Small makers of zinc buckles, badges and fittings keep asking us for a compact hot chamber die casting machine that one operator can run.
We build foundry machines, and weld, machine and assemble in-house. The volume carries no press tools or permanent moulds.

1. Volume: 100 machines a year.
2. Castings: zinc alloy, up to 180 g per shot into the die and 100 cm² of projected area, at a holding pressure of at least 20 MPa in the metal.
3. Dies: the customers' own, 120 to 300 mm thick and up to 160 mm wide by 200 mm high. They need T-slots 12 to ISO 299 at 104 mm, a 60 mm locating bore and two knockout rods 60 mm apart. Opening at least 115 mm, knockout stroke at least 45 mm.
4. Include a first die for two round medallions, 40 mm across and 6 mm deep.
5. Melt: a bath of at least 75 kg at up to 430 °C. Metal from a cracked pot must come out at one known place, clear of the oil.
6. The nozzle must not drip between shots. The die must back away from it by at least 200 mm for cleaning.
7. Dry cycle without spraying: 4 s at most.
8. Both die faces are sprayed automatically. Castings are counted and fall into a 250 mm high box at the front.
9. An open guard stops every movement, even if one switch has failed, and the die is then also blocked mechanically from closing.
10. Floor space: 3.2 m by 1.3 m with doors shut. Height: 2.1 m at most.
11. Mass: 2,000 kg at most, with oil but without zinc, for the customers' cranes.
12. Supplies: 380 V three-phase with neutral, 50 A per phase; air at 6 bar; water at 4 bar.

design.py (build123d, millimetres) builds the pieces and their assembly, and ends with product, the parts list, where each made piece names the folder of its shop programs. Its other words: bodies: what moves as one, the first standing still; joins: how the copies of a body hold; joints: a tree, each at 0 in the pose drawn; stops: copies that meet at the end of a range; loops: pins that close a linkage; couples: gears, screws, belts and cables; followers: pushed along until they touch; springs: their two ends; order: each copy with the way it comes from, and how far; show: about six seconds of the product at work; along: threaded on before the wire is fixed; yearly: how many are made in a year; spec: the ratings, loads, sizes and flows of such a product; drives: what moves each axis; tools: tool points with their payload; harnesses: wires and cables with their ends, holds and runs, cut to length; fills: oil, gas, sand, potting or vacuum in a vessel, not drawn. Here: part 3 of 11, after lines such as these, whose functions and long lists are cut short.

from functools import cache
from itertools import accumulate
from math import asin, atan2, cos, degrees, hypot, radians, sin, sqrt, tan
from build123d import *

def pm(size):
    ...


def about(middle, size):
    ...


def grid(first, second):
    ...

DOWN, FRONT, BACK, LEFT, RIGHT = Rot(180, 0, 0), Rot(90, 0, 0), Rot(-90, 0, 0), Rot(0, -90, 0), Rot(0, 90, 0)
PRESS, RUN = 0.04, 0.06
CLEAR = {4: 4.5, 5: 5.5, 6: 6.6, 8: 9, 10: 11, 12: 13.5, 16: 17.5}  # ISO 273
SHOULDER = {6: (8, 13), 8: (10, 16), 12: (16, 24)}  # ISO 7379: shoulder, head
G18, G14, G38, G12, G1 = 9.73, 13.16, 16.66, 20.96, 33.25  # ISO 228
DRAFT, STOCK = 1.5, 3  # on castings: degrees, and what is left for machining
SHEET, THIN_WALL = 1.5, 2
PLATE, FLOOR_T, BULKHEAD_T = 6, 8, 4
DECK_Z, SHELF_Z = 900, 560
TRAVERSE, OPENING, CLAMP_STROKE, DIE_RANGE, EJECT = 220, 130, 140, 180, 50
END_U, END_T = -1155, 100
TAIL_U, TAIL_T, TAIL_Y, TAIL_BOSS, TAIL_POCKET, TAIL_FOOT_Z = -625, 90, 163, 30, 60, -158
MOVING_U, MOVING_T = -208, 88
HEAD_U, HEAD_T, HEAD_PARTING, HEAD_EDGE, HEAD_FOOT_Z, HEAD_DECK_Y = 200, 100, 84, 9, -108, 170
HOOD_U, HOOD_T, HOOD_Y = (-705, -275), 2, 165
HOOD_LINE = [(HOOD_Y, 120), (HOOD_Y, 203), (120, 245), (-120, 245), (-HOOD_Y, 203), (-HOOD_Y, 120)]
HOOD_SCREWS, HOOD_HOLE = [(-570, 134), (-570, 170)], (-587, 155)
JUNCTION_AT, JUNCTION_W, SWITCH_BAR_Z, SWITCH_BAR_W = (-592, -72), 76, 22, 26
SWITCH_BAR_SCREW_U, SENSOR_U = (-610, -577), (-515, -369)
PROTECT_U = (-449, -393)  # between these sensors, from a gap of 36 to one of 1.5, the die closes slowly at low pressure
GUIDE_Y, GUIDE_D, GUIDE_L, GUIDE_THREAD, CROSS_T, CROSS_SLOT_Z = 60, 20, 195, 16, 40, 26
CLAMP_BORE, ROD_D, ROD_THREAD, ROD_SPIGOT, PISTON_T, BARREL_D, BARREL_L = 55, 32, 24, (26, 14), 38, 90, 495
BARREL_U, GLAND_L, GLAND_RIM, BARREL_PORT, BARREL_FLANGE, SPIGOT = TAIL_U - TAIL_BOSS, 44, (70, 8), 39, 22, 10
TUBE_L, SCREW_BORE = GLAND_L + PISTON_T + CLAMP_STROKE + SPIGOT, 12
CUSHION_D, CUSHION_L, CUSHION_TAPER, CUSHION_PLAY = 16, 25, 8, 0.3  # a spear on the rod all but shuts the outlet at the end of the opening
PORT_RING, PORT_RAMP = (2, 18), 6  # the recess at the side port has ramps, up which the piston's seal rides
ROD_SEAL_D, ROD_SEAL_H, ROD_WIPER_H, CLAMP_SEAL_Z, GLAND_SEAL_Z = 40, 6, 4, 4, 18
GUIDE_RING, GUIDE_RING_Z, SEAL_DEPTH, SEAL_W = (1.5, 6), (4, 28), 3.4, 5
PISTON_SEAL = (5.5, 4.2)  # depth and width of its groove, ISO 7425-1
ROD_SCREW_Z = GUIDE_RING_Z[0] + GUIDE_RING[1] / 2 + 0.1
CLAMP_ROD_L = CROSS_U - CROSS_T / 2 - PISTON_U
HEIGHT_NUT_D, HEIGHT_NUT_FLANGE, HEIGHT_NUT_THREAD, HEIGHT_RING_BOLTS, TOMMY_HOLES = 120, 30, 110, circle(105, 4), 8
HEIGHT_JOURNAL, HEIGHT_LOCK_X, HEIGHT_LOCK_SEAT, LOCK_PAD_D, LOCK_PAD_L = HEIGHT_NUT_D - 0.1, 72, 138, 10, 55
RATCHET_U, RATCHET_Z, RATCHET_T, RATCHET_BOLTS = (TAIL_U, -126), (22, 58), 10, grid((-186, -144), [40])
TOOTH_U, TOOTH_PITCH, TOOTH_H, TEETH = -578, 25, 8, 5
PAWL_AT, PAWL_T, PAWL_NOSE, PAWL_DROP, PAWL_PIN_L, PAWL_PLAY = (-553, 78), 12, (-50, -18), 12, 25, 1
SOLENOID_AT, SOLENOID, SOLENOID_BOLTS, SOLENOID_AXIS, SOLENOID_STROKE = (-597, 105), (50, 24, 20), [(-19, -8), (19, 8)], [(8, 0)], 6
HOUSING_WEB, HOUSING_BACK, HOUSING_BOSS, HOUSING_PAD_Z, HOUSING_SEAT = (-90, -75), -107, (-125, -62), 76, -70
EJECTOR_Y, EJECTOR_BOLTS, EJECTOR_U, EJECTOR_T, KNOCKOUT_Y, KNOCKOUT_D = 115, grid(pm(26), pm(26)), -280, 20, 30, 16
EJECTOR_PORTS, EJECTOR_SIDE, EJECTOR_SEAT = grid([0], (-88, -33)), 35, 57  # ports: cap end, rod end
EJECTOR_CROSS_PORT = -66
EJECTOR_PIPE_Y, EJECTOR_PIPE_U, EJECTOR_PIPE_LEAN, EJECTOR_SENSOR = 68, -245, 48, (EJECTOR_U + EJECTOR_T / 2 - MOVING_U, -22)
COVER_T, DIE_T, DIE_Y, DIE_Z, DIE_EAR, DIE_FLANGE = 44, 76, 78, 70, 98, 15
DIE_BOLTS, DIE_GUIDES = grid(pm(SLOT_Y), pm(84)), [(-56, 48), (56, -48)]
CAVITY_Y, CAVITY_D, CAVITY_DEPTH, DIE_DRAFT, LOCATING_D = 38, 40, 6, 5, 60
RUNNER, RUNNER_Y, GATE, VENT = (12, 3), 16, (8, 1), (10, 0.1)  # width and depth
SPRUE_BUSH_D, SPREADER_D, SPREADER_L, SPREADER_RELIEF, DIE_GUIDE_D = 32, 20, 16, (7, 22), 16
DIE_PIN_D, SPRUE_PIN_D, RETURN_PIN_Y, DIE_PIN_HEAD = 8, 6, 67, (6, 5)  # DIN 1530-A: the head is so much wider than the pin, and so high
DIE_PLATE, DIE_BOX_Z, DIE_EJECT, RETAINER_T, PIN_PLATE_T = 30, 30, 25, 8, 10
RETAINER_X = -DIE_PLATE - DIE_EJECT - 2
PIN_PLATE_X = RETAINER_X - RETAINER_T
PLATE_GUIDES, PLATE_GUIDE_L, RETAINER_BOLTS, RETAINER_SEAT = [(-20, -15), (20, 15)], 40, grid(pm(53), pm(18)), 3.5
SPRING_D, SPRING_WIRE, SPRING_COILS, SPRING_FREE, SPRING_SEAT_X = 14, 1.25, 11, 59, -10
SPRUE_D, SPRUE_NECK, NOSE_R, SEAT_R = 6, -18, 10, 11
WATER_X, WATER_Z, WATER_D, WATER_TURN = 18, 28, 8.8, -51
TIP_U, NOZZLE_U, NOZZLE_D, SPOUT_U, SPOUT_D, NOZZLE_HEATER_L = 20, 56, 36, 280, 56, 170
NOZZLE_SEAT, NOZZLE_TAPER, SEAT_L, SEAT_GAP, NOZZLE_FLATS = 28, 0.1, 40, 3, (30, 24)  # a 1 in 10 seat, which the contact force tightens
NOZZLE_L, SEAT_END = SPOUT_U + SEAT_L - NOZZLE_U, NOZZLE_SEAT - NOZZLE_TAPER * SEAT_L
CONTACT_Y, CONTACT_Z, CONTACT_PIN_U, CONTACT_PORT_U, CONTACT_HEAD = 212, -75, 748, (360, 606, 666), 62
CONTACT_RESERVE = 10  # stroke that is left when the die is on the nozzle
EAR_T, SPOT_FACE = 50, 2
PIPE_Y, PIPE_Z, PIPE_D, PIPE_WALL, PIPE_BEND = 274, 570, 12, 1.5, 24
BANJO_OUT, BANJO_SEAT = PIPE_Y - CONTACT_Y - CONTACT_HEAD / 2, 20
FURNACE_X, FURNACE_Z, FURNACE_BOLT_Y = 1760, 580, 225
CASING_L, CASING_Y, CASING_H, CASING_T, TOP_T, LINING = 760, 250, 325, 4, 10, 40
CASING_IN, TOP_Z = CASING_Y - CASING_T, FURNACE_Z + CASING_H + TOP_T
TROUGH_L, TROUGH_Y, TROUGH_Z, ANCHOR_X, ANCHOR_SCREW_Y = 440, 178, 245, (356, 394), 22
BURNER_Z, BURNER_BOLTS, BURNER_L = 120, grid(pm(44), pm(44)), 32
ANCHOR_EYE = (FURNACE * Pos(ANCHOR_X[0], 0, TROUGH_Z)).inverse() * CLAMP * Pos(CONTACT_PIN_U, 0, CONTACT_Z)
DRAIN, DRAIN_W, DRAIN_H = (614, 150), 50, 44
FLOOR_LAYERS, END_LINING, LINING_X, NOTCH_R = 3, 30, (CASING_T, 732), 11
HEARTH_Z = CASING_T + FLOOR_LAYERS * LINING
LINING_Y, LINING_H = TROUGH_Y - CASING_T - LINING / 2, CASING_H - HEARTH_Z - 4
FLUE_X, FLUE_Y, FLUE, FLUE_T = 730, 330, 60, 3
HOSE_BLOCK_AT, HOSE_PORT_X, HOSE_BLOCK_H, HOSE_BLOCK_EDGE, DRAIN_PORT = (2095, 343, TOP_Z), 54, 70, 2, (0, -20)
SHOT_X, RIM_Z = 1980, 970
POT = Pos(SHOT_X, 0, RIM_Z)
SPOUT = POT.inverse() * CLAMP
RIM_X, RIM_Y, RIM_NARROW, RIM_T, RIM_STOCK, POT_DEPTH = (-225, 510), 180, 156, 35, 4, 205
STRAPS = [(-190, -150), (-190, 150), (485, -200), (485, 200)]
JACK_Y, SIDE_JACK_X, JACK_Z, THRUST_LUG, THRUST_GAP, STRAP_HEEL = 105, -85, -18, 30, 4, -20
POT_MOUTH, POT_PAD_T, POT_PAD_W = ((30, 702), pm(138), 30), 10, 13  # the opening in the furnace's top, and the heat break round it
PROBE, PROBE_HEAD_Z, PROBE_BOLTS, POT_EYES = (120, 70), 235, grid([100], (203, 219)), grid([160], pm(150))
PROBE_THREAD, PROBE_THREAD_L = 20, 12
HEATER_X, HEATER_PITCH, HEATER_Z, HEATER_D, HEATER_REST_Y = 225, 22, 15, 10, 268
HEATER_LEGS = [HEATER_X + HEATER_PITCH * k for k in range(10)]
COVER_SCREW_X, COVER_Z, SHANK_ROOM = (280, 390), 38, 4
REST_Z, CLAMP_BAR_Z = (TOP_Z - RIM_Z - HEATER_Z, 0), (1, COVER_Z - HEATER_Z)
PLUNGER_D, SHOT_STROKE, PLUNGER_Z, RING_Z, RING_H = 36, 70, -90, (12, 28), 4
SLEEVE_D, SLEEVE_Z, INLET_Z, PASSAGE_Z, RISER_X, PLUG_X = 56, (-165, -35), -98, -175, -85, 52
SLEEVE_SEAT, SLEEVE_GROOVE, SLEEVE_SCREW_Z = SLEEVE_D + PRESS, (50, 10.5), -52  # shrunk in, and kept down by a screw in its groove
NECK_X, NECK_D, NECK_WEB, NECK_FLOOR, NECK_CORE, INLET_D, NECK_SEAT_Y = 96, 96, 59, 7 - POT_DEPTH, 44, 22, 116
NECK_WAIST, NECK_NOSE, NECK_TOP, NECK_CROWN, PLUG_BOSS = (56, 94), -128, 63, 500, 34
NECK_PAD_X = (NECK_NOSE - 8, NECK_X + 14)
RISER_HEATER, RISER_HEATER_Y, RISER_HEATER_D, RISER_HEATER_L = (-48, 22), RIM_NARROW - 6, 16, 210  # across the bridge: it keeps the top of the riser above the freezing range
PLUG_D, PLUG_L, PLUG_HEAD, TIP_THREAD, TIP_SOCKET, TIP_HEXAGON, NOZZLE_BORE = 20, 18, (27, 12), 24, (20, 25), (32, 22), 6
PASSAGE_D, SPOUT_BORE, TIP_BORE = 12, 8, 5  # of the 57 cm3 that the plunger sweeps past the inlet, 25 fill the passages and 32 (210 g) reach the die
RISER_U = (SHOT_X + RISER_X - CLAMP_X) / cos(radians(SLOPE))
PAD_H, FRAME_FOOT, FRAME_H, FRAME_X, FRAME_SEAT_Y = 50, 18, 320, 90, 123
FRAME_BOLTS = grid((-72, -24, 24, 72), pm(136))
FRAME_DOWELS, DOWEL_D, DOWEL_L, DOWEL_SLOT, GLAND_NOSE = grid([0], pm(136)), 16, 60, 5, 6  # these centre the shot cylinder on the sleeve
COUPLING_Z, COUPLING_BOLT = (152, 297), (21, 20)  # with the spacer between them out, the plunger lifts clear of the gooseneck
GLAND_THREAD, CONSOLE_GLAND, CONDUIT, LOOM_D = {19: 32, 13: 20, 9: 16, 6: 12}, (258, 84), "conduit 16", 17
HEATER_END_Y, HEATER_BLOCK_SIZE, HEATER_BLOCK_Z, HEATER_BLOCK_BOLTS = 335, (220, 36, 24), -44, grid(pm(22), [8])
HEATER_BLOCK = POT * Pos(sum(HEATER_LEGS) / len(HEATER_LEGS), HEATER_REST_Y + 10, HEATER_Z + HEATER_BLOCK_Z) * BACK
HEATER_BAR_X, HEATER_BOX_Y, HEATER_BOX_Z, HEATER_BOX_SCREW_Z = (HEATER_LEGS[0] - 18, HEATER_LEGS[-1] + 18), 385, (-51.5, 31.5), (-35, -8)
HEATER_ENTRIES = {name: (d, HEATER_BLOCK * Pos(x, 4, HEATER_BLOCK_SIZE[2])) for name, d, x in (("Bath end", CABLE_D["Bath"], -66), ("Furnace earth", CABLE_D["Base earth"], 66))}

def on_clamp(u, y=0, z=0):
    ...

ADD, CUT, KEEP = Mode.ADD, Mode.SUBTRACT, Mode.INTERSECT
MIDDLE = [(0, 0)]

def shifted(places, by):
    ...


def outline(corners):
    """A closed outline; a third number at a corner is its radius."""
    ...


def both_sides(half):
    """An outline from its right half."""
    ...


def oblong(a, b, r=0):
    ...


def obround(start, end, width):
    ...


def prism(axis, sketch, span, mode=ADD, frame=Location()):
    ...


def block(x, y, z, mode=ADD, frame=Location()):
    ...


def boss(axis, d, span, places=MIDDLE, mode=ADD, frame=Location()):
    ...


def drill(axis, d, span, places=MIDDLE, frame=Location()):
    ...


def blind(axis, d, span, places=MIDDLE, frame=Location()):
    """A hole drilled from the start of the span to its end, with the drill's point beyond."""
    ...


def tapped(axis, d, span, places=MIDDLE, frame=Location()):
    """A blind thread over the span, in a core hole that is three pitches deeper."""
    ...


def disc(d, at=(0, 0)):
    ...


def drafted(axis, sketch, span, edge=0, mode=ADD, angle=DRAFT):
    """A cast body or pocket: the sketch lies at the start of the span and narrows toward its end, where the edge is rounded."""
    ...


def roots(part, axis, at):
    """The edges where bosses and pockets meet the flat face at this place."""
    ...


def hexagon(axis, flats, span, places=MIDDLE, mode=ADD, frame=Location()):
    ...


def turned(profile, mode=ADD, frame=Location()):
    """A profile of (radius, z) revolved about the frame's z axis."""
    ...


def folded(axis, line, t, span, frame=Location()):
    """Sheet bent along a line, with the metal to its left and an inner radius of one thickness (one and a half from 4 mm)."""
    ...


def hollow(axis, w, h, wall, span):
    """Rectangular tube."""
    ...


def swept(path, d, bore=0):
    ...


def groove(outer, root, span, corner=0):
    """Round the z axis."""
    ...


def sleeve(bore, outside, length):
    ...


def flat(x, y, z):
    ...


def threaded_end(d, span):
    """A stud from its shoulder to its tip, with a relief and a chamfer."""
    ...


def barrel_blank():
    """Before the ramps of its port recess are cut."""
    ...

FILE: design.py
def make_clamp_barrel():
    r, floor, (near, far) = CLAMP_BORE / 2, CLAMP_BORE / 2 + PORT_RING[0], about(BARREL_PORT, PORT_RING[1])
    with BuildPart() as part:
        add(barrel_blank())
        turned([(0, near - PORT_RAMP), (r, near - PORT_RAMP), (floor, near), (floor, far), (r, far + PORT_RAMP), (0, far + PORT_RAMP)], CUT)
    return part.part


def make_height_screw():  # welded into the barrel as its bottom
    r, outer = (CLAMP_BORE - RUN) / 2, BARREL_D / 2
    with BuildPart() as part:
        turned([(0, TUBE_L - SPIGOT), (r - 1, TUBE_L - SPIGOT), (r, TUBE_L - SPIGOT + 1), (r, TUBE_L), (outer - 7, TUBE_L), (outer, TUBE_L + 7), (outer, BARREL_L - 3), (outer - 3, BARREL_L), (0, BARREL_L)])
        tapped("z", G38, (BARREL_L, BARREL_L - 13))
        drill("z", SCREW_BORE, (0, BARREL_L))
        drill("z", CUSHION_D, (0, TUBE_L - SPIGOT + CUSHION_L + 5))
    return part.part


def make_clamp_gland():
    r, rim, back = (CLAMP_BORE - RUN) / 2, (GLAND_RIM[0] - RUN) / 2, -GLAND_RIM[1]
    with BuildPart() as part:
        turned([(ROD_D / 2, back), (rim - 0.5, back), (rim, back + 0.5), (rim, 0), (r, 0), (r, 26), (r - 4, 34), (r - 4, GLAND_L), (ROD_D / 2 + 1, GLAND_L), (ROD_D / 2, GLAND_L - 3)])
        drill("z", ROD_SEAL_D, (back + 3, back + 3 + ROD_WIPER_H + 0.5))
        drill("z", ROD_SEAL_D, (CLAMP_SEAL_Z, CLAMP_SEAL_Z + ROD_SEAL_H + 0.5))
        groove(CLAMP_BORE, CLAMP_BORE - 2 * SEAL_DEPTH, about(GLAND_SEAL_Z, SEAL_W))
    return part.part


def piston(bore):
    """With grooves for its seal and two guide rings; the rod goes in at the top."""
    r, (wall, width), (spigot, length) = bore / 2 - 0.15, GUIDE_RING, ROD_SPIGOT
    with BuildPart() as part:
        turned([(ROD_THREAD / 2, 0), (r - 1, 0), (r, 1), (r, PISTON_T - 1), (r - 1, PISTON_T), (spigot / 2 + 0.7, PISTON_T), (spigot / 2, PISTON_T - 2),
                (spigot / 2, PISTON_T - length - 1), (ROD_THREAD / 2, PISTON_T - length - 1)])
        groove(bore, bore - 2 * PISTON_SEAL[0], about(PISTON_T / 2, PISTON_SEAL[1]))
        for z in GUIDE_RING_Z:
            groove(bore, bore - 2 * wall, (z, z + width + 0.2))
    return part.part


@cache
def make_guide_ring(bore):
    wall, width = GUIDE_RING
    with BuildPart() as part:
        add(sleeve(bore - 2 * wall, bore - RUN, width))
        block((0, bore), pm(1), (0, width), CUT)
    return part.part


def locked_piston(bore):
    """A set screw under the rear guide ring locks it on the rod."""
    with BuildPart() as part:
        add(piston(bore))
        drill("x", 6, (0, bore), [(0, ROD_SCREW_Z)])
    return part.part


def piston_rod(length):
    """From the piston's back, through its thread and its sealed spigot, to this length."""
    r, spigot, shoulder = (ROD_D - RUN) / 2, (ROD_SPIGOT[0] - RUN) / 2, PISTON_T - ROD_SPIGOT[1]
    turned([(0, shoulder), (spigot - 0.5, shoulder), (spigot, shoulder + 1.5), (spigot, PISTON_T), (r, PISTON_T), (r, length - 3), (r - 1, length), (0, length)])
    threaded_end(ROD_THREAD, (shoulder, 1))
    groove(ROD_D, ROD_SPIGOT[0] - 1.2, (PISTON_T - 2.5, PISTON_T), 0.5)
    groove(ROD_SPIGOT[0], ROD_SPIGOT[0] - 3.2, about(PISTON_T - ROD_SPIGOT[1] / 2, 2.7), 0.5)


def make_clamp_piston():
    return locked_piston(CLAMP_BORE)


def make_clamp_rod():
    spear = (CUSHION_D - CUSHION_PLAY) / 2
    with BuildPart() as part:
        piston_rod(CLAMP_ROD_L)
        turned([(0, -CUSHION_L), (spear - 1, -CUSHION_L), (spear, CUSHION_TAPER - CUSHION_L), (spear, 1), (0, 1)])
        threaded_end(ROD_THREAD, (CLAMP_ROD_L, CLAMP_ROD_L + CROSS_T - 2))
        drill("x", 8, pm(ROD_D), [(0, CLAMP_ROD_L - 14)])  # for a tommy bar
    return part.part


def make_height_nut():
    r, journal, end = BARREL_D / 2, HEIGHT_JOURNAL / 2, END_T + 0.2
    with BuildPart() as part:
        turned([(r, -HEIGHT_NUT_FLANGE), (77, -HEIGHT_NUT_FLANGE), (79, 2 - HEIGHT_NUT_FLANGE), (79, -1), (78, 0), (journal, 0), (journal, end - 1), (journal - 1, end), (r, end)])
        drill("z", BARREL_D + 1, (HEIGHT_NUT_THREAD - HEIGHT_NUT_FLANGE, end))
        tapped("z", 6, (end, end - 20), HEIGHT_RING_BOLTS)
        for k in range(TOMMY_HOLES):
            blind("x", 12, (80, 62), [(0, -HEIGHT_NUT_FLANGE / 2)], Rot(0, 0, 360 * k / TOMMY_HOLES))
    return part.part


def make_height_ring():
    with BuildPart() as part:
        add(sleeve(BARREL_D + 2, 140, 8))
        drill("z", CLEAR[6], (0, 8), HEIGHT_RING_BOLTS)
    return part.part


def make_height_lock_pad():  # a screw presses it on the nut's journal
    r = LOCK_PAD_D / 2
    with BuildPart() as part:
        turned([(0, 0), (r - 0.5, 0), (r, 0.5), (r, LOCK_PAD_L), (0, LOCK_PAD_L)])
    return part.part


def make_ratchet_bar():  # travels with the moving platen
    (back, front), (low, top), last = RATCHET_U, RATCHET_Z, TOOTH_U + (TEETH - 1) * TOOTH_PITCH
    teeth = grid(range(TOOTH_U, last + 1, TOOTH_PITCH), (top, top - TOOTH_H))
    with BuildPart() as part:
        prism("y", outline([(back, low, 4), (back, top, 4), *teeth, (last + TOOTH_PITCH, top - TOOTH_H), (last + 2 * TOOTH_PITCH, top), (front, top, 4), (front, low, 4)]), (0, RATCHET_T))
        drill("y", CLEAR[12], (0, RATCHET_T), RATCHET_BOLTS)
    return part.part


def make_ratchet_spacer():
    with BuildPart() as part:
        prism("y", oblong((MOVING_U + 4, RATCHET_U[1]), RATCHET_Z, 4), (0, RATCHET_T))
        drill("y", CLEAR[12], (0, RATCHET_T), RATCHET_BOLTS)
    return part.part


def make_safety_pawl():  # falls into the ratchet bar, so that the die can't close, unless its solenoid is live
    nose, tip = PAWL_NOSE
    with BuildPart() as part:
        prism("y", outline([(nose, tip), (15, -15, 14), (15, 10, 10), (2, 33, 2), (-8, 33, 2), (-8, 14, 4), (nose - 5, 5, 3)]), (0, PAWL_T))
        drill("y", SHOULDER[12][0], (0, PAWL_T))
    return part.part


def make_pawl_solenoid():
    length, width, height = SOLENOID
    with BuildPart() as part:
        prism("y", oblong(pm(length / 2), pm(width / 2), 2), (0, height))
        drill("x", 6.1, (-10 - SOLENOID_STROKE, length / 2), SOLENOID_AXIS)
        drill("y", CLEAR[4], (0, height), SOLENOID_BOLTS)
    return part.part


def make_solenoid_plunger():
    tip = PAWL_AT[0] - 8 - SOLENOID_AT[0]
    with BuildPart() as part:
        turned([(0, -10), (3, -10), (3, tip, 2.5), (0, tip)], frame=Pos(0, *SOLENOID_AXIS[0]) * RIGHT)
    return part.part


@cache
def make_ejector_cylinder():  # each end has a port at the side; one above leads to the cap end and one below to the rod end
    with BuildPart() as part:
        prism("z", oblong(pm(EJECTOR_SIDE), pm(EJECTOR_SIDE), 4), (-104, 0))
        drill("z", 25.1, (-90, 0))
        drill("z", CLEAR[8], (-104, 0), EJECTOR_BOLTS)
        drill("z", 14, (-104, -EJECTOR_SEAT), EJECTOR_BOLTS)
        drill("y", G38, (23, EJECTOR_SIDE), EJECTOR_PORTS)
        for side in pm(1):
            drill("x", G14, (side * 23, side * EJECTOR_SIDE), [(0, EJECTOR_CROSS_PORT)])
    return part.part


def ejector_pipe_corners():
    """From an end of one cylinder to the same end of the other, through the link housing and round the folded toggle."""
    lean, y = radians(EJECTOR_PIPE_LEAN), EJECTOR_PIPE_Y
    reach = EJECTOR_PIPE_U - MOVING_U - HOUSING_WEB[0] - EJECTOR_CROSS_PORT
    half = [(BANJO_SEAT * cos(lean), EJECTOR_Y - BANJO_SEAT * sin(lean), 0), ((EJECTOR_Y - y) / tan(lean), y, 0), (reach, y, 0)]
    return half + [(x, -y, z) for x, y, z in half[::-1]]


def make_ejector_pipe():
    return bent_pipe(ejector_pipe_corners())


@cache
def make_ejector_rod():
    with BuildPart() as part:
        boss("z", 25, (MOVING_U + HOUSING_WEB[0] - 90 - EJECTOR_U, 0))
        drill("z", 12, (-24, 0))
    return part.part


def make_ejector_plate():
    through = (0, EJECTOR_T)
    with BuildPart() as part:
        prism("x", oblong(pm(135), pm(28), 3), through)
        drill("x", CLEAR[12], through, grid(pm(EJECTOR_Y), [0]))
        drill("x", 20, (7, EJECTOR_T), grid(pm(EJECTOR_Y), [0]))
        drill("x", GUIDE_D + 2, through, grid(pm(GUIDE_Y), [0]))
        drill("x", 12, through, grid(pm(KNOCKOUT_Y), [0]))
    return part.part


@cache
def make_knockout_rod():  # meets the die's pin plate for the last part of the ejector's stroke
    length, r = PIN_PLATE_X - PIN_PLATE_T - COVER_T - (EJECT - DIE_EJECT) - EJECTOR_U - EJECTOR_T, KNOCKOUT_D / 2
    with BuildPart() as part:
        turned([(0, 0), (r, 0), (r, length - 1), (r - 1, length), (0, length)])
        threaded_end(12, (0, -18))
        drill("x", 5, pm(r), [(0, 12)])  # for a tommy bar
    return part.part


def die_half(back, centre):
    """From the parting face to the clamping flange at x = back, with a water passage round the bore in its centre."""
    way = back / abs(back)
    flange, water = (back, back - DIE_FLANGE * way), grid([WATER_X * way], pm(WATER_Z))
    block((0, back), pm(DIE_Y), pm(DIE_Z))
    block(flange, pm(DIE_Y), pm(DIE_EAR))
    drill("x", CLEAR[10], flange, DIE_BOLTS)
    drill("x", DIE_GUIDE_D, (0, back), DIE_GUIDES)
    drill("x", centre, (0, back))
    blind("y", WATER_D, (DIE_Y, WATER_TURN - 6), water)
    drill("y", G18, (DIE_Y, DIE_Y - 10), water)
    blind("z", WATER_D, (-DIE_Z, WATER_Z + 6), [(WATER_X * way, WATER_TURN)])
    drill("z", G18, (-DIE_Z, 10 - DIE_Z), [(WATER_X * way, WATER_TURN)])


def make_cover_die():
    with BuildPart() as part:
        die_half(COVER_T, SPRUE_BUSH_D)
    return part.part


DIE_PINS, RETURN_PINS = grid(pm(CAVITY_Y), [0]), grid(pm(RETURN_PIN_Y), [0])


def ejector_die_blank():
    """With the box for its pin plates, before the cavities are eroded."""
    with BuildPart() as part:
        die_half(-DIE_T, SPREADER_D)
        block((-DIE_T, -DIE_PLATE), pm(DIE_Y), pm(DIE_BOX_Z), CUT)
        drill("x", DIE_PIN_D, (-DIE_PLATE, 0), DIE_PINS + RETURN_PINS)
        drill("x", SPRING_D + 1.5, (-DIE_PLATE, SPRING_SEAT_X), RETURN_PINS)
        tapped("x", 6, (-DIE_PLATE, 12 - DIE_PLATE), PLATE_GUIDES)
    return part.part


def make_ejector_die():  # two medallions, their runner, gates and air vents
    with BuildPart() as part:
        add(ejector_die_blank())
        for y in pm(CAVITY_Y):
            drafted("x", disc(CAVITY_D, (y, 0)), (0, -CAVITY_DEPTH), 1, CUT, DIE_DRAFT)
            block((-VENT[1], 0), about(y, VENT[0]), (0, DIE_Z), CUT)
        drafted("x", oblong(pm(RUNNER_Y), pm(RUNNER[0] / 2), 2), (0, -RUNNER[1]), 1, CUT, 2 * DIE_DRAFT)
        drafted("x", oblong(pm(CAVITY_Y), pm(GATE[0] / 2)), (0, -GATE[1]), 0.5, CUT, 2 * DIE_DRAFT)
    return part.part


def die_plate(thickness):
    prism("x", oblong(pm(DIE_Y), pm(DIE_BOX_Z - 2), 3), (-thickness, 0))


def make_retainer_plate():
    through, heads = (-RETAINER_T, 0), (-RETAINER_T, DIE_PIN_HEAD[1] - RETAINER_T)
    with BuildPart() as part:
        die_plate(RETAINER_T)
        for d, places in ((DIE_PIN_D, DIE_PINS + RETURN_PINS), (SPRUE_PIN_D, MIDDLE)):
            drill("x", d + 0.5, through, places)
            drill("x", d + DIE_PIN_HEAD[0] + 1, heads, places)
        drill("x", SHOULDER[6][0], through, PLATE_GUIDES)
        drill("x", 6, through, RETAINER_BOLTS)
    return part.part


def make_pin_plate():
    through = (-PIN_PLATE_T, 0)
    with BuildPart() as part:
        die_plate(PIN_PLATE_T)
        drill("x", SHOULDER[6][0], through, PLATE_GUIDES)
        drill("x", SHOULDER[6][1] + 1, (-PIN_PLATE_T, -DIE_PLATE - PLATE_GUIDE_L - PIN_PLATE_X), PLATE_GUIDES)
        drill("x", CLEAR[6], through, RETAINER_BOLTS)
        drill("x", 11, (-PIN_PLATE_T, -RETAINER_SEAT), RETAINER_BOLTS)
    return part.part


@cache
def make_die_pin(d, tip):
    """DIN 1530-A, cut to end at this place from the parting face"""
    with BuildPart() as part:
        boss("z", d + DIE_PIN_HEAD[0], (0, DIE_PIN_HEAD[1]))
        boss("z", d - RUN / 2, (0, tip - PIN_PLATE_X))
    return part.part


def make_return_spring():
    return sleeve(SPRING_D - 2 * SPRING_WIRE, SPRING_D, SPRING_SEAT_X - RETAINER_X)


SPRUE_TAPER = [(6, SPRUE_NECK), (SPRUE_D / 2, TIP_U - 2)]


def sprue_bush_blank(bore):
    """Before the slim part of the sprue is tapered."""
    shank, ring, back = (SPRUE_BUSH_D + PRESS) / 2, (LOCATING_D - RUN) / 2, TIP_U + 4
    with BuildPart() as part:
        turned([(12.5, -COVER_T), (shank - 0.6, -COVER_T), (shank, 2 - COVER_T), (shank, 0), (ring, 0), (ring, back - 2), (ring - 1, back), (bore / 2, back), (bore / 2, SPRUE_NECK), (6, SPRUE_NECK)])
        groove(SPRUE_BUSH_D, SPRUE_BUSH_D - 1, (-2, 0))
        with Locations((0, 0, TIP_U + SEAT_R)):
            Sphere(SEAT_R, mode=CUT)
    return part.part

def make_sprue_bush():
    with BuildPart() as part:
        add(sprue_bush_blank(SPRUE_D))
        turned([(0, SPRUE_NECK), *SPRUE_TAPER, (0, TIP_U - 2)], CUT)
    return part.part


def make_sprue_spreader():
    shank = (SPREADER_D + PRESS) / 2
    with BuildPart() as part:
        turned([(0, -DIE_PLATE), (shank - 0.6, -DIE_PLATE), (shank, 2 - DIE_PLATE), (shank, -RUNNER[1]), (5, SPREADER_L, 1), (0, SPREADER_L)])
        drill("z", SPRUE_PIN_D, (-DIE_PLATE, SPREADER_L))
        drill("z", SPREADER_RELIEF[0], (-DIE_PLATE, SPREADER_RELIEF[1] - DIE_PLATE))
    return part.part


@cache
def make_die_guide_pin():
    slide, seat = (DIE_GUIDE_D - RUN) / 2, (DIE_GUIDE_D + PRESS) / 2
    with BuildPart() as part:
        turned([(0, -34), (slide - 1.5, -34), (slide, -29), (slide, 0), (seat, 0), (seat, 38), (seat - 0.5, 40), (0, 40)])
        groove(DIE_GUIDE_D, DIE_GUIDE_D - 1, (0, 2))
    return part.part


@cache
def make_t_nut():  # DIN 508, slot 12
    with BuildPart() as part:
        block(pm(9), pm(9), (-7, 0))
        block(pm(9), pm(5.8), (0, 7))
        drill("z", 10, pm(7))
    return part.part


def make_hood():
    with BuildPart() as part:
        folded("x", HOOD_LINE, HOOD_T, (0, HOOD_U[1] - HOOD_U[0]))
        drill("y", CLEAR[6], pm(HOOD_Y), shifted(HOOD_SCREWS, (-HOOD_U[0], 0)))
        drill("y", 18, pm(HOOD_Y), shifted([HOOD_HOLE], (-HOOD_U[0], 0)))
    return part.part


def make_hood_rim():
    with BuildPart() as part:
        prism("x", outline(HOOD_LINE), (0, HOOD_T))
        prism("x", both_sides([(HOOD_Y - 8, 110), (HOOD_Y - 8, 196), (116, 233)]), (0, HOOD_T), CUT)
    return part.part


def make_switch_bar():
    with BuildPart() as part:
        prism("y", oblong((5, SENSOR_U[1] - TAIL_U + 20), pm(SWITCH_BAR_W / 2), 3), (-PLATE, 0))
        drill("y", CLEAR[6], (-PLATE, 0), grid([u - TAIL_U for u in SWITCH_BAR_SCREW_U], [0]))
        drill("y", 12.5, (-PLATE, 0), grid([u - TAIL_U for u in SENSOR_U + PROTECT_U], [0]))
    return part.part


@cache
def make_clamp_sensor():
    with BuildPart() as part:
        boss("z", 12, (-12, 32))
        hexagon("z", 17, (0, 4))
    return part.part


@cache
def make_sensor_nut():
    with BuildPart() as part:
        hexagon("z", 18, (0, 6))
        drill("z", 12, (0, 6))
    return part.part


def wall_box(w, h, depth):
    """A small lidded box with a fixing ear above and below."""
    with BuildPart() as part:
        prism("z", oblong(pm(w / 2 - 1), pm(h / 2 - 1), 4), (0, depth - 8))
        prism("z", oblong(pm(w / 2), pm(h / 2), 5), (depth - 8, depth))
        prism("z", oblong(pm(10), pm(h / 2 + 14), 4), (0, 3))
        drill("z", CLEAR[5], (0, 3), grid([0], pm(h / 2 + 7)))
    return part.part


def make_junction_box():
    return wall_box(JUNCTION_W, 114, 32)


def make_drop_counter():
    with BuildPart() as part:
        add(wall_box(74, 90, 35))
        boss("x", 12, (0, 42), [(-30, 26)])  # each casting swings the chute's flap through this lens's beam
    return part.part


@cache
def make_contact_cylinder():
    ports = [u - CONTACT_PIN_U for u in CONTACT_PORT_U]
    with BuildPart() as part:
        boss("x", 50, (ports[0], ports[2]))
        for x in ports:
            prism("x", oblong(pm(CONTACT_HEAD / 2), pm(CONTACT_HEAD / 2), 5), about(x, 34))
        boss("x", 8, (ports[0] - 27, ports[2] + 27), grid(pm(22), pm(22)))
        for span in ((ports[0] - 24, ports[0] - 17), (ports[2] + 17, ports[2] + 24)):
            hexagon("x", 13, span, grid(pm(22), pm(22)))
        boss("x", 40, (ports[2], -28))
        boss("x", 29.8, (-28, 16))
        drill("x", 22.1, (ports[0] - 20, ports[1] + CONTACT_RESERVE))
        drill("y", 16.1, pm(20))
        drill("y", G14, (-CONTACT_HEAD / 2, 13 - CONTACT_HEAD / 2), grid(ports, [0]))
    return part.part


@cache
def make_contact_rod():
    with BuildPart() as part:
        boss("z", 22, (0, CONTACT_PORT_U[1] - HEAD_U - HEAD_T))
        boss("z", 16, (-EAR_T - 18, 0))
    return part.part


@cache
def make_banjo():
    outlet = [(0, BANJO_OUT)]
    with BuildPart() as part:
        boss("z", G14, (-11, BANJO_OUT))
        hexagon("z", 19, (0, 8))
        prism("z", oblong(pm(10), pm(10), 4), about(BANJO_OUT, 20))
        boss("y", 16, (-BANJO_SEAT, 0), outlet)
        hexagon("y", 20, (-32, -16), outlet)
        drill("y", PIPE_D, (-32, -BANJO_SEAT), outlet)
        drill("y", 8, (-BANJO_SEAT, 4), outlet)
        drill("z", 7, (-11, BANJO_OUT))
    return part.part


@cache
def make_pipe_tee():
    with BuildPart() as part:
        block(pm(9), pm(9), pm(9))
        boss("y", 17, pm(24))
        boss("z", 17, (0, 24))
        drill("y", PIPE_D, (-24, -12))
        drill("z", PIPE_D, (12, 24))
        hexagon("y", 22, (9, 24))
        drill("y", G38, (11, 24))
        drill("y", 9, pm(24))
        drill("z", 8, (0, 12))
    return part.part


def pipe_rise(k):
    return on_clamp(CONTACT_PORT_U[k], 0, CONTACT_Z).Z - 20 - PIPE_Z


def bent_pipe(corners):
    with BuildPart() as part:
        with BuildLine() as path:
            FilletPolyline(*corners, radius=PIPE_BEND)
        swept(path.wire(), PIPE_D, PIPE_D - 2 * PIPE_WALL)
    return part.part


def cross_pipe_corners(k):
    """Down the front of the furnace and under it to the tee behind."""
    return [(0, -PIPE_Y, pipe_rise(k)), (0, -PIPE_Y, 0), (0, PIPE_Y - 12, 0)]


def make_pull_pipe():
    return bent_pipe(cross_pipe_corners(0))


def make_push_pipe():
    return bent_pipe(cross_pipe_corners(1))


def make_break_pipe():
    return bent_pipe(cross_pipe_corners(2))


def make_pull_riser():
    return sleeve(PIPE_D - 2 * PIPE_WALL, PIPE_D, round(pipe_rise(0) - 12.5))


def make_push_riser():
    return sleeve(PIPE_D - 2 * PIPE_WALL, PIPE_D, round(pipe_rise(1) - 12.5))


def make_break_riser():
    return sleeve(PIPE_D - 2 * PIPE_WALL, PIPE_D, round(pipe_rise(2) - 12.5))


# ---------------------------------------------------------------- Furnace
IN_FURNACE = (SHOT_X - FURNACE_X, 0)


def make_furnace_shell():
    with BuildPart() as part:
        folded("x", [(-CASING_Y, CASING_H), (-CASING_Y, 0), (CASING_Y, 0), (CASING_Y, CASING_H)], CASING_T, (0, CASING_L))
        block((0, TROUGH_L), pm(CASING_Y), (TROUGH_Z, CASING_H), CUT)
        prism("y", oblong(about(DRAIN[0], DRAIN_W), (HEARTH_Z, HEARTH_Z + DRAIN_H), 4), (-CASING_Y, -CASING_IN), CUT)
        prism("y", oblong(about(FLUE_X, 44), about(CASING_H - FLUE / 2, 44), 4), (CASING_IN, CASING_Y), CUT)
    return part.part


def make_nozzle_end():
    with BuildPart() as part:
        prism("x", both_sides([(CASING_IN, CASING_T, 6), (CASING_IN, TROUGH_Z), (TROUGH_Y, TROUGH_Z, 6), (TROUGH_Y, CASING_H)]), (0, CASING_T))
    return part.part


def make_burner_end():
    with BuildPart() as part:
        prism("x", both_sides([(CASING_IN, CASING_T, 6), (CASING_IN, CASING_H)]), (-CASING_T, 0))
        drill("x", 90, (-CASING_T, 0), [(0, BURNER_Z)])
    return part.part


@cache
def make_trough():
    with BuildPart() as part:
        folded("x", [(-CASING_IN, -CASING_T), (CASING_T - TROUGH_Y, -CASING_T), (CASING_T - TROUGH_Y, CASING_H - TROUGH_Z)], CASING_T, pm((TROUGH_L - CASING_T) / 2))
    return part.part


def make_trough_end():
    return flat((0, CASING_T), pm((CASING_Y - TROUGH_Y) / 2), (-CASING_T, CASING_H - TROUGH_Z))


def anchor_blank():
    half = CONTACT_Y - TROUGH_Y
    with BuildPart() as part:
        prism("x", both_sides([(half - 6, 0), (half, 6), (half, CASING_H - TROUGH_Z)]), (0, ANCHOR_X[1] - ANCHOR_X[0]))
    return part.part


@cache
def make_cylinder_anchor():
    with BuildPart() as part:
        add(anchor_blank())
        drill("x", 30, pm(40), frame=ANCHOR_EYE)
        drill("y", 16, pm(40), frame=ANCHOR_EYE)
        drill("x", 6, (ANCHOR_EYE.position.X, ANCHOR_X[1] - ANCHOR_X[0]), grid(pm(ANCHOR_SCREW_Y), [ANCHOR_EYE.position.Z]))  # set screws hold the pin
    return part.part


def make_furnace_top():
    through, rear, right = (0, TOP_T), FLUE_Y - FLUE / 2, CASING_L + 22
    tab = about(HOSE_BLOCK_AT[0] - FURNACE_X, 180)
    with BuildPart() as part:
        prism("z", outline([(0, -TROUGH_Y), (ANCHOR_X[0], -TROUGH_Y, 5), (ANCHOR_X[0], -CASING_Y), (right, -CASING_Y, 35), (right, rear, 20), (tab[1], rear, 5), (tab[1], 378, 5),
                            (tab[0], 378, 5), (tab[0], CASING_Y, 5), (ANCHOR_X[0], CASING_Y, 5), (ANCHOR_X[0], TROUGH_Y, 5), (0, TROUGH_Y)]), through)
        prism("z", oblong(*POT_MOUTH), through, CUT)
        drill("z", 12, through, shifted(STRAPS, IN_FURNACE))
        drill("z", 8, through, grid(about(sum(tab) / 2, 54), [HOSE_BLOCK_AT[1] + 18]))
        drill("z", 36, through, shifted([*grid(pm(HOSE_PORT_X), [0]), DRAIN_PORT], (sum(tab) / 2, HOSE_BLOCK_AT[1])))
    return part.part


@cache
def make_furnace_foot():
    with BuildPart() as part:
        block(pm(20), pm(240), (0, FURNACE_Z - SHELF_Z))
        drill("z", 10, (0, FURNACE_Z - SHELF_Z), grid([0], pm(FURNACE_BOLT_Y)))
    return part.part


def make_floor_lining():
    return flat(LINING_X, pm(TROUGH_Y - CASING_T), (0, LINING))


@cache
def make_side_lining():  # in front its notch takes the drain spout; at the back it stands notch up, closed to the hearth and open to the flue
    with BuildPart() as part:
        block(LINING_X, pm(LINING / 2), (0, LINING_H))
        prism("y", oblong(about(DRAIN[0], DRAIN_W), pm(DRAIN_H), NOTCH_R), pm(LINING), CUT)
    return part.part


def make_drain_spout():  # leads the zinc from a cracked pot off the hearth and out under the hood
    half = DRAIN_W / 2
    with BuildPart() as part:
        folded("y", [(-half, DRAIN_H - NOTCH_R), (-half, 0), (half, 0), (half, DRAIN_H - NOTCH_R)], THIN_WALL, (-CASING_Y, CASING_T + LINING - TROUGH_Y))
    return part.part


def make_pot_pad():  # the heat break under the pot's ledge
    x, y, r = POT_MOUTH
    with BuildPart() as part:
        prism("z", oblong(*[(a - POT_PAD_W, b + POT_PAD_W) for a, b in (x, y)], r + POT_PAD_W), (0, POT_PAD_T))
        prism("z", oblong(x, y, r), (0, POT_PAD_T), CUT)
    return part.part


def make_end_lining():
    return flat((0, END_LINING), pm(TROUGH_Y - CASING_T - LINING), (0, CASING_H - HEARTH_Z))


def make_burner_neck():
    with BuildPart() as part:
        turned([(45, 0), (70, 0), (70, 14), (80, 14), (80, BURNER_L), (45, BURNER_L)])
        tapped("z", 8, (BURNER_L, BURNER_L - 16), BURNER_BOLTS)
    return part.part


def make_burner_blank():
    with BuildPart() as part:
        boss("z", 160, (0, PLATE))
        drill("z", CLEAR[8], (0, PLATE), BURNER_BOLTS)
    return part.part


def make_drain_hood():
    with BuildPart() as part:
        folded("x", [(-0.5, 32), (-26, 26), (-40, -30)], 2, pm(33))
    return part.part


@cache
def make_drain_cheek():
    with BuildPart() as part:
        prism("x", outline([(0, 32), (-26, 26, 4), (-40, -30), (0, -30)]), pm(1))
    return part.part


@cache
def make_corner_tab():
    with BuildPart() as part:
        prism("y", oblong((-28, 0), pm(35), 3), pm(CASING_T / 2))
    return part.part


def make_flue():
    with BuildPart() as part:
        hollow("z", FLUE, FLUE, FLUE_T, (-FLUE / 2, 378))
        prism("x", outline([(-FLUE, FLUE), (FLUE, -FLUE), (-FLUE, -FLUE)]), pm(FLUE), CUT)
    return part.part


def make_flue_stub():
    with BuildPart() as part:
        hollow("y", FLUE, FLUE, FLUE_T, (CASING_Y - FLUE_Y, FLUE / 2))
        prism("x", outline([(-FLUE, FLUE), (FLUE, -FLUE), (FLUE, FLUE)]), pm(FLUE), CUT)
    return part.part


@cache
def make_jack_lug():
    foot = TOP_Z - RIM_Z - JACK_Z
    with BuildPart() as part:
        prism("x", both_sides([(14, foot), (14, 14, 6)]), pm(6))
        drill("x", 12, pm(6))
    return part.part


@cache
def make_thrust_lug():  # takes the nozzle's contact force off the pot
    with BuildPart() as part:
        block((0, THRUST_LUG), pm(THRUST_LUG / 2), (TOP_Z - RIM_Z - JACK_Z, 14))
        drill("x", 12, (0, THRUST_LUG))
    return part.part


def pot_body():
    rim = [(RIM_X[0], 105, 15), (-130, RIM_NARROW, 30), (115, RIM_NARROW, 15), (140, RIM_Y, 15), (RIM_X[1] + STOCK, RIM_Y, 25)]
    ledge, seat = [(-192, 112, 24), (-128, 147, 30), (495, 147, 20)], TOP_Z + POT_PAD_T - RIM_Z
    with BuildPart() as part:
        for half, span in ((rim, (RIM_STOCK, -RIM_T)), (ledge, (-RIM_T, seat))):
            drafted("z", outline([*half, *[(x, -y, r) for x, y, r in half[::-1]]]), span, 3)
        loft([Plane.XY.offset(seat) * oblong((-182, 477), pm(131), 44), Plane.XY.offset(-POT_DEPTH - 14) * oblong((-150, 466), pm(108), 34)])
        fillet(part.edges().group_by(Axis.Z)[0], 16)
        fillet(roots(part, "z", -RIM_T) + roots(part, "z", seat), 3)
    return part.part


def pot_core():
    """The bath, on its print."""
    mouth = oblong((-175, 465), pm(122.5), 24)
    with BuildPart() as part:
        loft([Plane.XY.offset(RIM_STOCK) * mouth, Plane.XY.offset(-POT_DEPTH) * oblong((-138, 452), pm(95), 20)])
        fillet(part.edges().group_by(Axis.Z)[0], 8)
        drafted("z", mouth, (RIM_STOCK, 50), angle=5)
    return part.part


def make_pot():
    with BuildPart() as part:
        add(pot_body())
        add(pot_core(), mode=CUT)
        block(RIM_X, pm(RIM_Y), (-2 * POT_DEPTH, 0), KEEP)
        tapped("z", 12, (0, -26), FRAME_BOLTS)
        tapped("z", 10, (0, -22), POT_EYES)  # for eye bolts
    return part.part


@cache
def make_pot_strap():
    with BuildPart() as part:
        prism("z", oblong(pm(18), (STRAP_HEEL - 12, 62), 12), (0, 12))
        drill("z", 12, (0, 12), [(0, STRAP_HEEL)])
        prism("z", obround((0, 0), (0, 12), CLEAR[12]), (0, 12), CUT)
    return part.part


def bath_heater(k, depths, runs, end):
    """A hairpin that comes over the rear rim, goes down the wall, and runs along the wall or the floor."""
    legs = []
    for x, z, y in zip(HEATER_LEGS[2 * k :], depths, runs):
        wall = 113 + 0.13 * z
        legs.append([(x, HEATER_END_Y, HEATER_Z), (x, 115, HEATER_Z), (x, wall, z), *([(end, wall, z)] if y is None else [(x, y, z), (end, y, z)])])
    a, b = Vector(legs[0][-1]), Vector(legs[1][-1])
    with BuildPart() as part:
        with BuildLine() as path:
            FilletPolyline(*legs[0], radius=20)
            ThreePointArc(a, (a + b) / 2 - Vector((a - b).length / 2, 0, 0), b)
            FilletPolyline(*legs[1][::-1], radius=20)
        swept(path.wire(), HEATER_D)
        for y in about(HEATER_REST_Y, 25):  # mounting collars
            boss("y", 15, about(y, 4), [(leg[0][0], HEATER_Z) for leg in legs])
    return part.part


def make_upper_wall_heater():
    return bath_heater(0, (-88, -110), (None, None), -100)


def make_lower_wall_heater():
    return bath_heater(1, (-165, -187), (None, None), -90)


def make_rear_floor_heater():
    return bath_heater(2, (-195, -195), (44, 22), 90)


def make_middle_floor_heater():
    return bath_heater(3, (-195, -195), (0, -22), 90)


def make_front_floor_heater():
    return bath_heater(4, (-195, -195), (-44, -66), 90)


HEATER_BLOCK_HOLES = [(HEATER_BLOCK.position.X - SHOT_X + x, HEATER_BLOCK_Z - y) for x, y in HEATER_BLOCK_BOLTS]


def heater_bar(span):
    with BuildPart() as part:
        block(HEATER_BAR_X, pm(10), span)
        drill("y", HEATER_D, pm(10), grid(HEATER_LEGS, [0]))
    return part.part


def make_heater_rest():
    with BuildPart() as part:
        add(heater_bar(REST_Z))
        tapped("z", 6, (0, -28), grid(COVER_SCREW_X, [0]))
        blind("z", CLEAR[6], (0, -SHANK_ROOM), grid(COVER_SCREW_X, [0]))  # for the screws' plain shanks
        drill("y", 5, pm(10), HEATER_BLOCK_HOLES)
        for x, way in zip(HEATER_BAR_X, (1, -1)):  # for the heater box
            tapped("x", 5, (x, x + way * 10), [(0, z - HEATER_Z) for z in HEATER_BOX_SCREW_Z])
    return part.part


def make_heater_clamp():
    with BuildPart() as part:
        add(heater_bar(CLAMP_BAR_Z))
        drill("z", CLEAR[6], CLAMP_BAR_Z, grid(COVER_SCREW_X, [0]))
    return part.part


def make_heater_cover():
    x, y = (200, 464), (175, 345)
    with BuildPart() as part:
        folded("y", [(x[1], -45), (x[1], SHEET), (x[0], SHEET), (x[0], -45)], SHEET, y)
        prism("x", outline([(y[0], -12), (y[0], -45), (y[1], -45)]), x, CUT)
        folded("x", [(455, -16), (y[1] + 6, SHEET), (y[0], SHEET)], SHEET, (x[0] + 2 * SHEET, x[1] - 2 * SHEET))
        drill("z", CLEAR[6], (0, SHEET), grid(COVER_SCREW_X, [HEATER_REST_Y]))
    return part.part


def make_heater_box():  # with the rest and the cover it shuts in the heaters' ends and terminals
    (left, right), (floor, top), front = HEATER_BAR_X, HEATER_BOX_Z, HEATER_REST_Y - 10
    with BuildPart() as part:
        folded("z", [(left, front), (left, HEATER_BOX_Y - SHEET), (right, HEATER_BOX_Y - SHEET), (right, front)], SHEET, (floor + 2 * SHEET, COVER_Z - 0.5))
        prism("x", outline([(HEATER_BOX_Y - 40, COVER_Z), (HEATER_BOX_Y - 8, top), (HEATER_BOX_Y, top), (HEATER_BOX_Y, COVER_Z)]), (left - SHEET, right + SHEET), CUT)
        folded("x", [(front + 20.5, floor), (HEATER_BOX_Y, floor), (HEATER_BOX_Y, top)], SHEET, (left + SHEET, right - SHEET))
        for d, at in HEATER_ENTRIES.values():
            drill("y", GLAND_THREAD[d] + 0.5, about(HEATER_BOX_Y, 4), [tuple((POT.inverse() * at).position)[::2]])
        drill("x", CLEAR[5], (left - SHEET, right + SHEET), grid([HEATER_REST_Y], HEATER_BOX_SCREW_Z))
    return part.part


def make_probe_holder():
    """A nut clamps the probe's head on it."""
    y = PROBE_BOLTS[0][0]
    with BuildPart() as part:
        folded("y", [(PROBE[0] + 20, PROBE_HEAD_Z), (FRAME_X, PROBE_HEAD_Z), (FRAME_X, PROBE_HEAD_Z - 40)], THIN_WALL, (PROBE[1] - 20, y + 10))
        prism("z", outline([(FRAME_X, y - 10), (PROBE[0] - 15, y - 10, 6), (PROBE[0] - 15, PROBE[1] - 15, 14), (PROBE[0] + 15, PROBE[1] - 15, 14), (PROBE[0] + 15, y + 10, 34), (FRAME_X, y + 10)]), (0, PROBE_HEAD_Z), KEEP)
        drill("z", PROBE_THREAD + 0.2, (0, PROBE_HEAD_Z), [PROBE])
        drill("x", CLEAR[5], (FRAME_X, FRAME_X + THIN_WALL), PROBE_BOLTS)
    return part.part


def make_bath_probe():
    with BuildPart() as part:
        turned([(0, -150), (8, -150, 6), (8, PROBE_HEAD_Z), (10, PROBE_HEAD_Z), (10, 258), (4, 266), (0, 266)])
        boss("z", PROBE_THREAD, (PROBE_HEAD_Z - PROBE_THREAD_L, PROBE_HEAD_Z))
        boss("z", PROBE_THREAD + 4, (PROBE_HEAD_Z, PROBE_HEAD_Z + 3))
    return part.part


# ---------------------------------------------------------------- Shot unit
def gooseneck_body():
    """Chamber and riser stand in one leg, which hangs from a bridge across the pot."""
    with BuildSketch() as leg:
        add([obround((NECK_NOSE + NECK_WEB / 2, 0), (0, 0), NECK_WEB), disc(NECK_D)])
        fillet(leg.vertices().filter_by_position(Axis.X, -NECK_D / 2, 0), 14)
    with BuildPart() as part:
        prism("z", leg.sketch, pm(POT_DEPTH))
        for z in (NECK_FLOOR + NECK_CROWN, NECK_TOP - NECK_CROWN):  # crowned ends draw from the sand
            boss("x", 2 * NECK_CROWN, NECK_PAD_X, [(0, z)], KEEP)
        fillet(part.edges().filter_by_position(Axis.Z, NECK_FLOOR - 1, NECK_FLOOR + 4), 6)
        with BuildPart():
            for side in pm(1):
                drafted("y", oblong(pm(NECK_X), about(PAD_H / 2, PAD_H + 10), 9), (0, side * (RIM_NARROW - 2)), 4, angle=1)
        fillet(part.edges(Select.NEW), 5)
        turned([(0, 0), (PLUG_BOSS / 2 + 1, 0), (PLUG_BOSS / 2, PLUG_X + STOCK, 2), (0, PLUG_X + STOCK + 1)], frame=Pos(0, 0, PASSAGE_Z) * RIGHT)
        fillet(part.edges(Select.NEW), 3)
        turned([(0, SPOUT_U - STOCK - 1), (SPOUT_D / 2, SPOUT_U - STOCK, 2), (SPOUT_D / 2, RISER_U, 10), (0, RISER_U)], frame=SPOUT * RIGHT)
        fillet(part.edges(Select.NEW), 4)
    return part.part


def gooseneck_waist():
    """A core that narrows the bridge between the shot frame's feet, so that the bath can be skimmed."""
    with BuildPart() as part:
        for side in pm(1):
            drafted("y", oblong((NECK_WAIST[0], NECK_X + 50), (-40, PAD_H + 40), 20), (0, side * NECK_WAIST[1]), 16, angle=1)
    return part.part


def gooseneck_core():
    """The chamber and its two inlets, each with a print."""
    with BuildPart() as part:
        turned([(0, SLEEVE_Z[0] + 5), (NECK_CORE / 2, SLEEVE_Z[0] + 6, 8), (NECK_CORE / 2, 2 * PAD_H, 3), (0, 2 * PAD_H + 1)])
        for side in pm(1):
            drafted("y", disc(INLET_D, (0, INLET_Z)), (0, side * 70))
    return part.part


def make_gooseneck():
    riser, passage = [(RISER_X, 0)], [(0, PASSAGE_Z)]
    with BuildPart() as part:
        add(gooseneck_body())
        add([gooseneck_core(), gooseneck_waist()], mode=CUT)
        block(NECK_PAD_X, pm(RIM_Y), (PAD_H, 2 * PAD_H), CUT)
        for side in pm(1):
            block(pm(100), (side * NECK_SEAT_Y, side * RIM_Y), (-RIM_T, 0), CUT)
        block((PLUG_X, 100), pm(30), about(PASSAGE_Z, 60), CUT)
        block((SPOUT_U - 20, SPOUT_U), pm(40), pm(40), CUT, SPOUT)
        drill("z", SLEEVE_D + 2, (SLEEVE_Z[1], PAD_H))
        drill("z", SLEEVE_D, SLEEVE_Z)
        drill("z", 30, (PASSAGE_Z - 7, SLEEVE_Z[0]))
        drill("x", 10, (0, NECK_D / 2), [(0, SLEEVE_SCREW_Z)])
        blind("x", PASSAGE_D, (PLUG_X, RISER_X - 4), passage)
        tapped("x", PLUG_D, (PLUG_X, PLUG_X - PLUG_L - 3), passage)
        blind("z", PASSAGE_D - 1, (PAD_H, PASSAGE_Z - 1), riser)
        tapped("z", PLUG_D, (PAD_H, PAD_H - PLUG_L - 3), riser)
        blind("x", SPOUT_BORE, (SPOUT_U, RISER_U), frame=SPOUT)
        turned([(0, 0), (NOZZLE_SEAT / 2, 0), (SEAT_END / 2, SEAT_L), (SEAT_END / 2, SEAT_L + SEAT_GAP), (0, SEAT_L + SEAT_GAP)], CUT, SPOUT * Pos(SPOUT_U, 0, 0) * RIGHT)
        drill("z", CLEAR[12], (0, PAD_H), FRAME_BOLTS)
        drill("z", DOWEL_D, (0, PAD_H), FRAME_DOWELS)
        drill("y", 32, (RISER_HEATER_Y, RIM_Y), [RISER_HEATER])
        tapped("y", PLUG_D, (RISER_HEATER_Y, RISER_HEATER_Y - 15), [RISER_HEATER])
        blind("y", RISER_HEATER_D, (RISER_HEATER_Y, RISER_HEATER_Y - RISER_HEATER_L - 3), [RISER_HEATER])
    return part.part


def plug_blank():
    with BuildPart() as part:
        turned([(0, 0), (16, 0), (16, PLUG_HEAD[1] - 2), (13, PLUG_HEAD[1]), (0, PLUG_HEAD[1])])
        threaded_end(PLUG_D, (0, -PLUG_L))
    return part.part


def spanner_flats(flats, span):
    with BuildSketch() as scrap:
        Circle(flats)
        RegularPolygon(flats / 2, 6, major_radius=False, mode=CUT)
    prism("z", scrap.sketch, span, CUT)


@cache
def make_passage_plug():
    with BuildPart() as part:
        add(plug_blank())
        spanner_flats(PLUG_HEAD[0], (0, PLUG_HEAD[1]))
    return part.part


def make_shot_sleeve():
    r, outer, length = PLUNGER_D / 2, SLEEVE_SEAT / 2, SLEEVE_Z[1] - SLEEVE_Z[0]
    with BuildPart() as part:
        turned([(r, 0), (outer - 1, 0), (outer, 3), (outer, length), (r + 2, length), (r, length - 8)])
        groove(SLEEVE_SEAT, SLEEVE_GROOVE[0], about(SLEEVE_SCREW_Z - SLEEVE_Z[0], SLEEVE_GROOVE[1]), 0.5)
        drill("y", 12, pm(SLEEVE_D), [(0, INLET_Z - SLEEVE_Z[0])])
    return part.part


def coupling_neck(end, way=-1):
    """The knob at a rod's end, which the coupling closes on."""
    groove(ROD_D, 20, sorted((end + way * 30, end + way * 14)), 0.5)


def make_plunger():
    length, r, rod = COUPLING_Z[0] - PLUNGER_Z, (PLUNGER_D - 0.1) / 2, (ROD_D - RUN) / 2
    with BuildPart() as part:
        turned([(0, 0), (r - 1.5, 0), (r, 3), (r, 70), (rod, 74), (rod, length - 1), (rod - 1, length), (0, length)])
        for z in RING_Z:
            groove(PLUNGER_D, 31.6, (z, z + RING_H + 0.05), 0.5)
        coupling_neck(length)
    return part.part


def make_plunger_spacer():
    length, r = COUPLING_Z[1] - COUPLING_Z[0], (ROD_D - RUN) / 2
    with BuildPart() as part:
        turned([(0, 0), (r - 1, 0), (r, 1), (r, length - 1), (r - 1, length), (0, length)])
        coupling_neck(0, 1)
        coupling_neck(length)
    return part.part
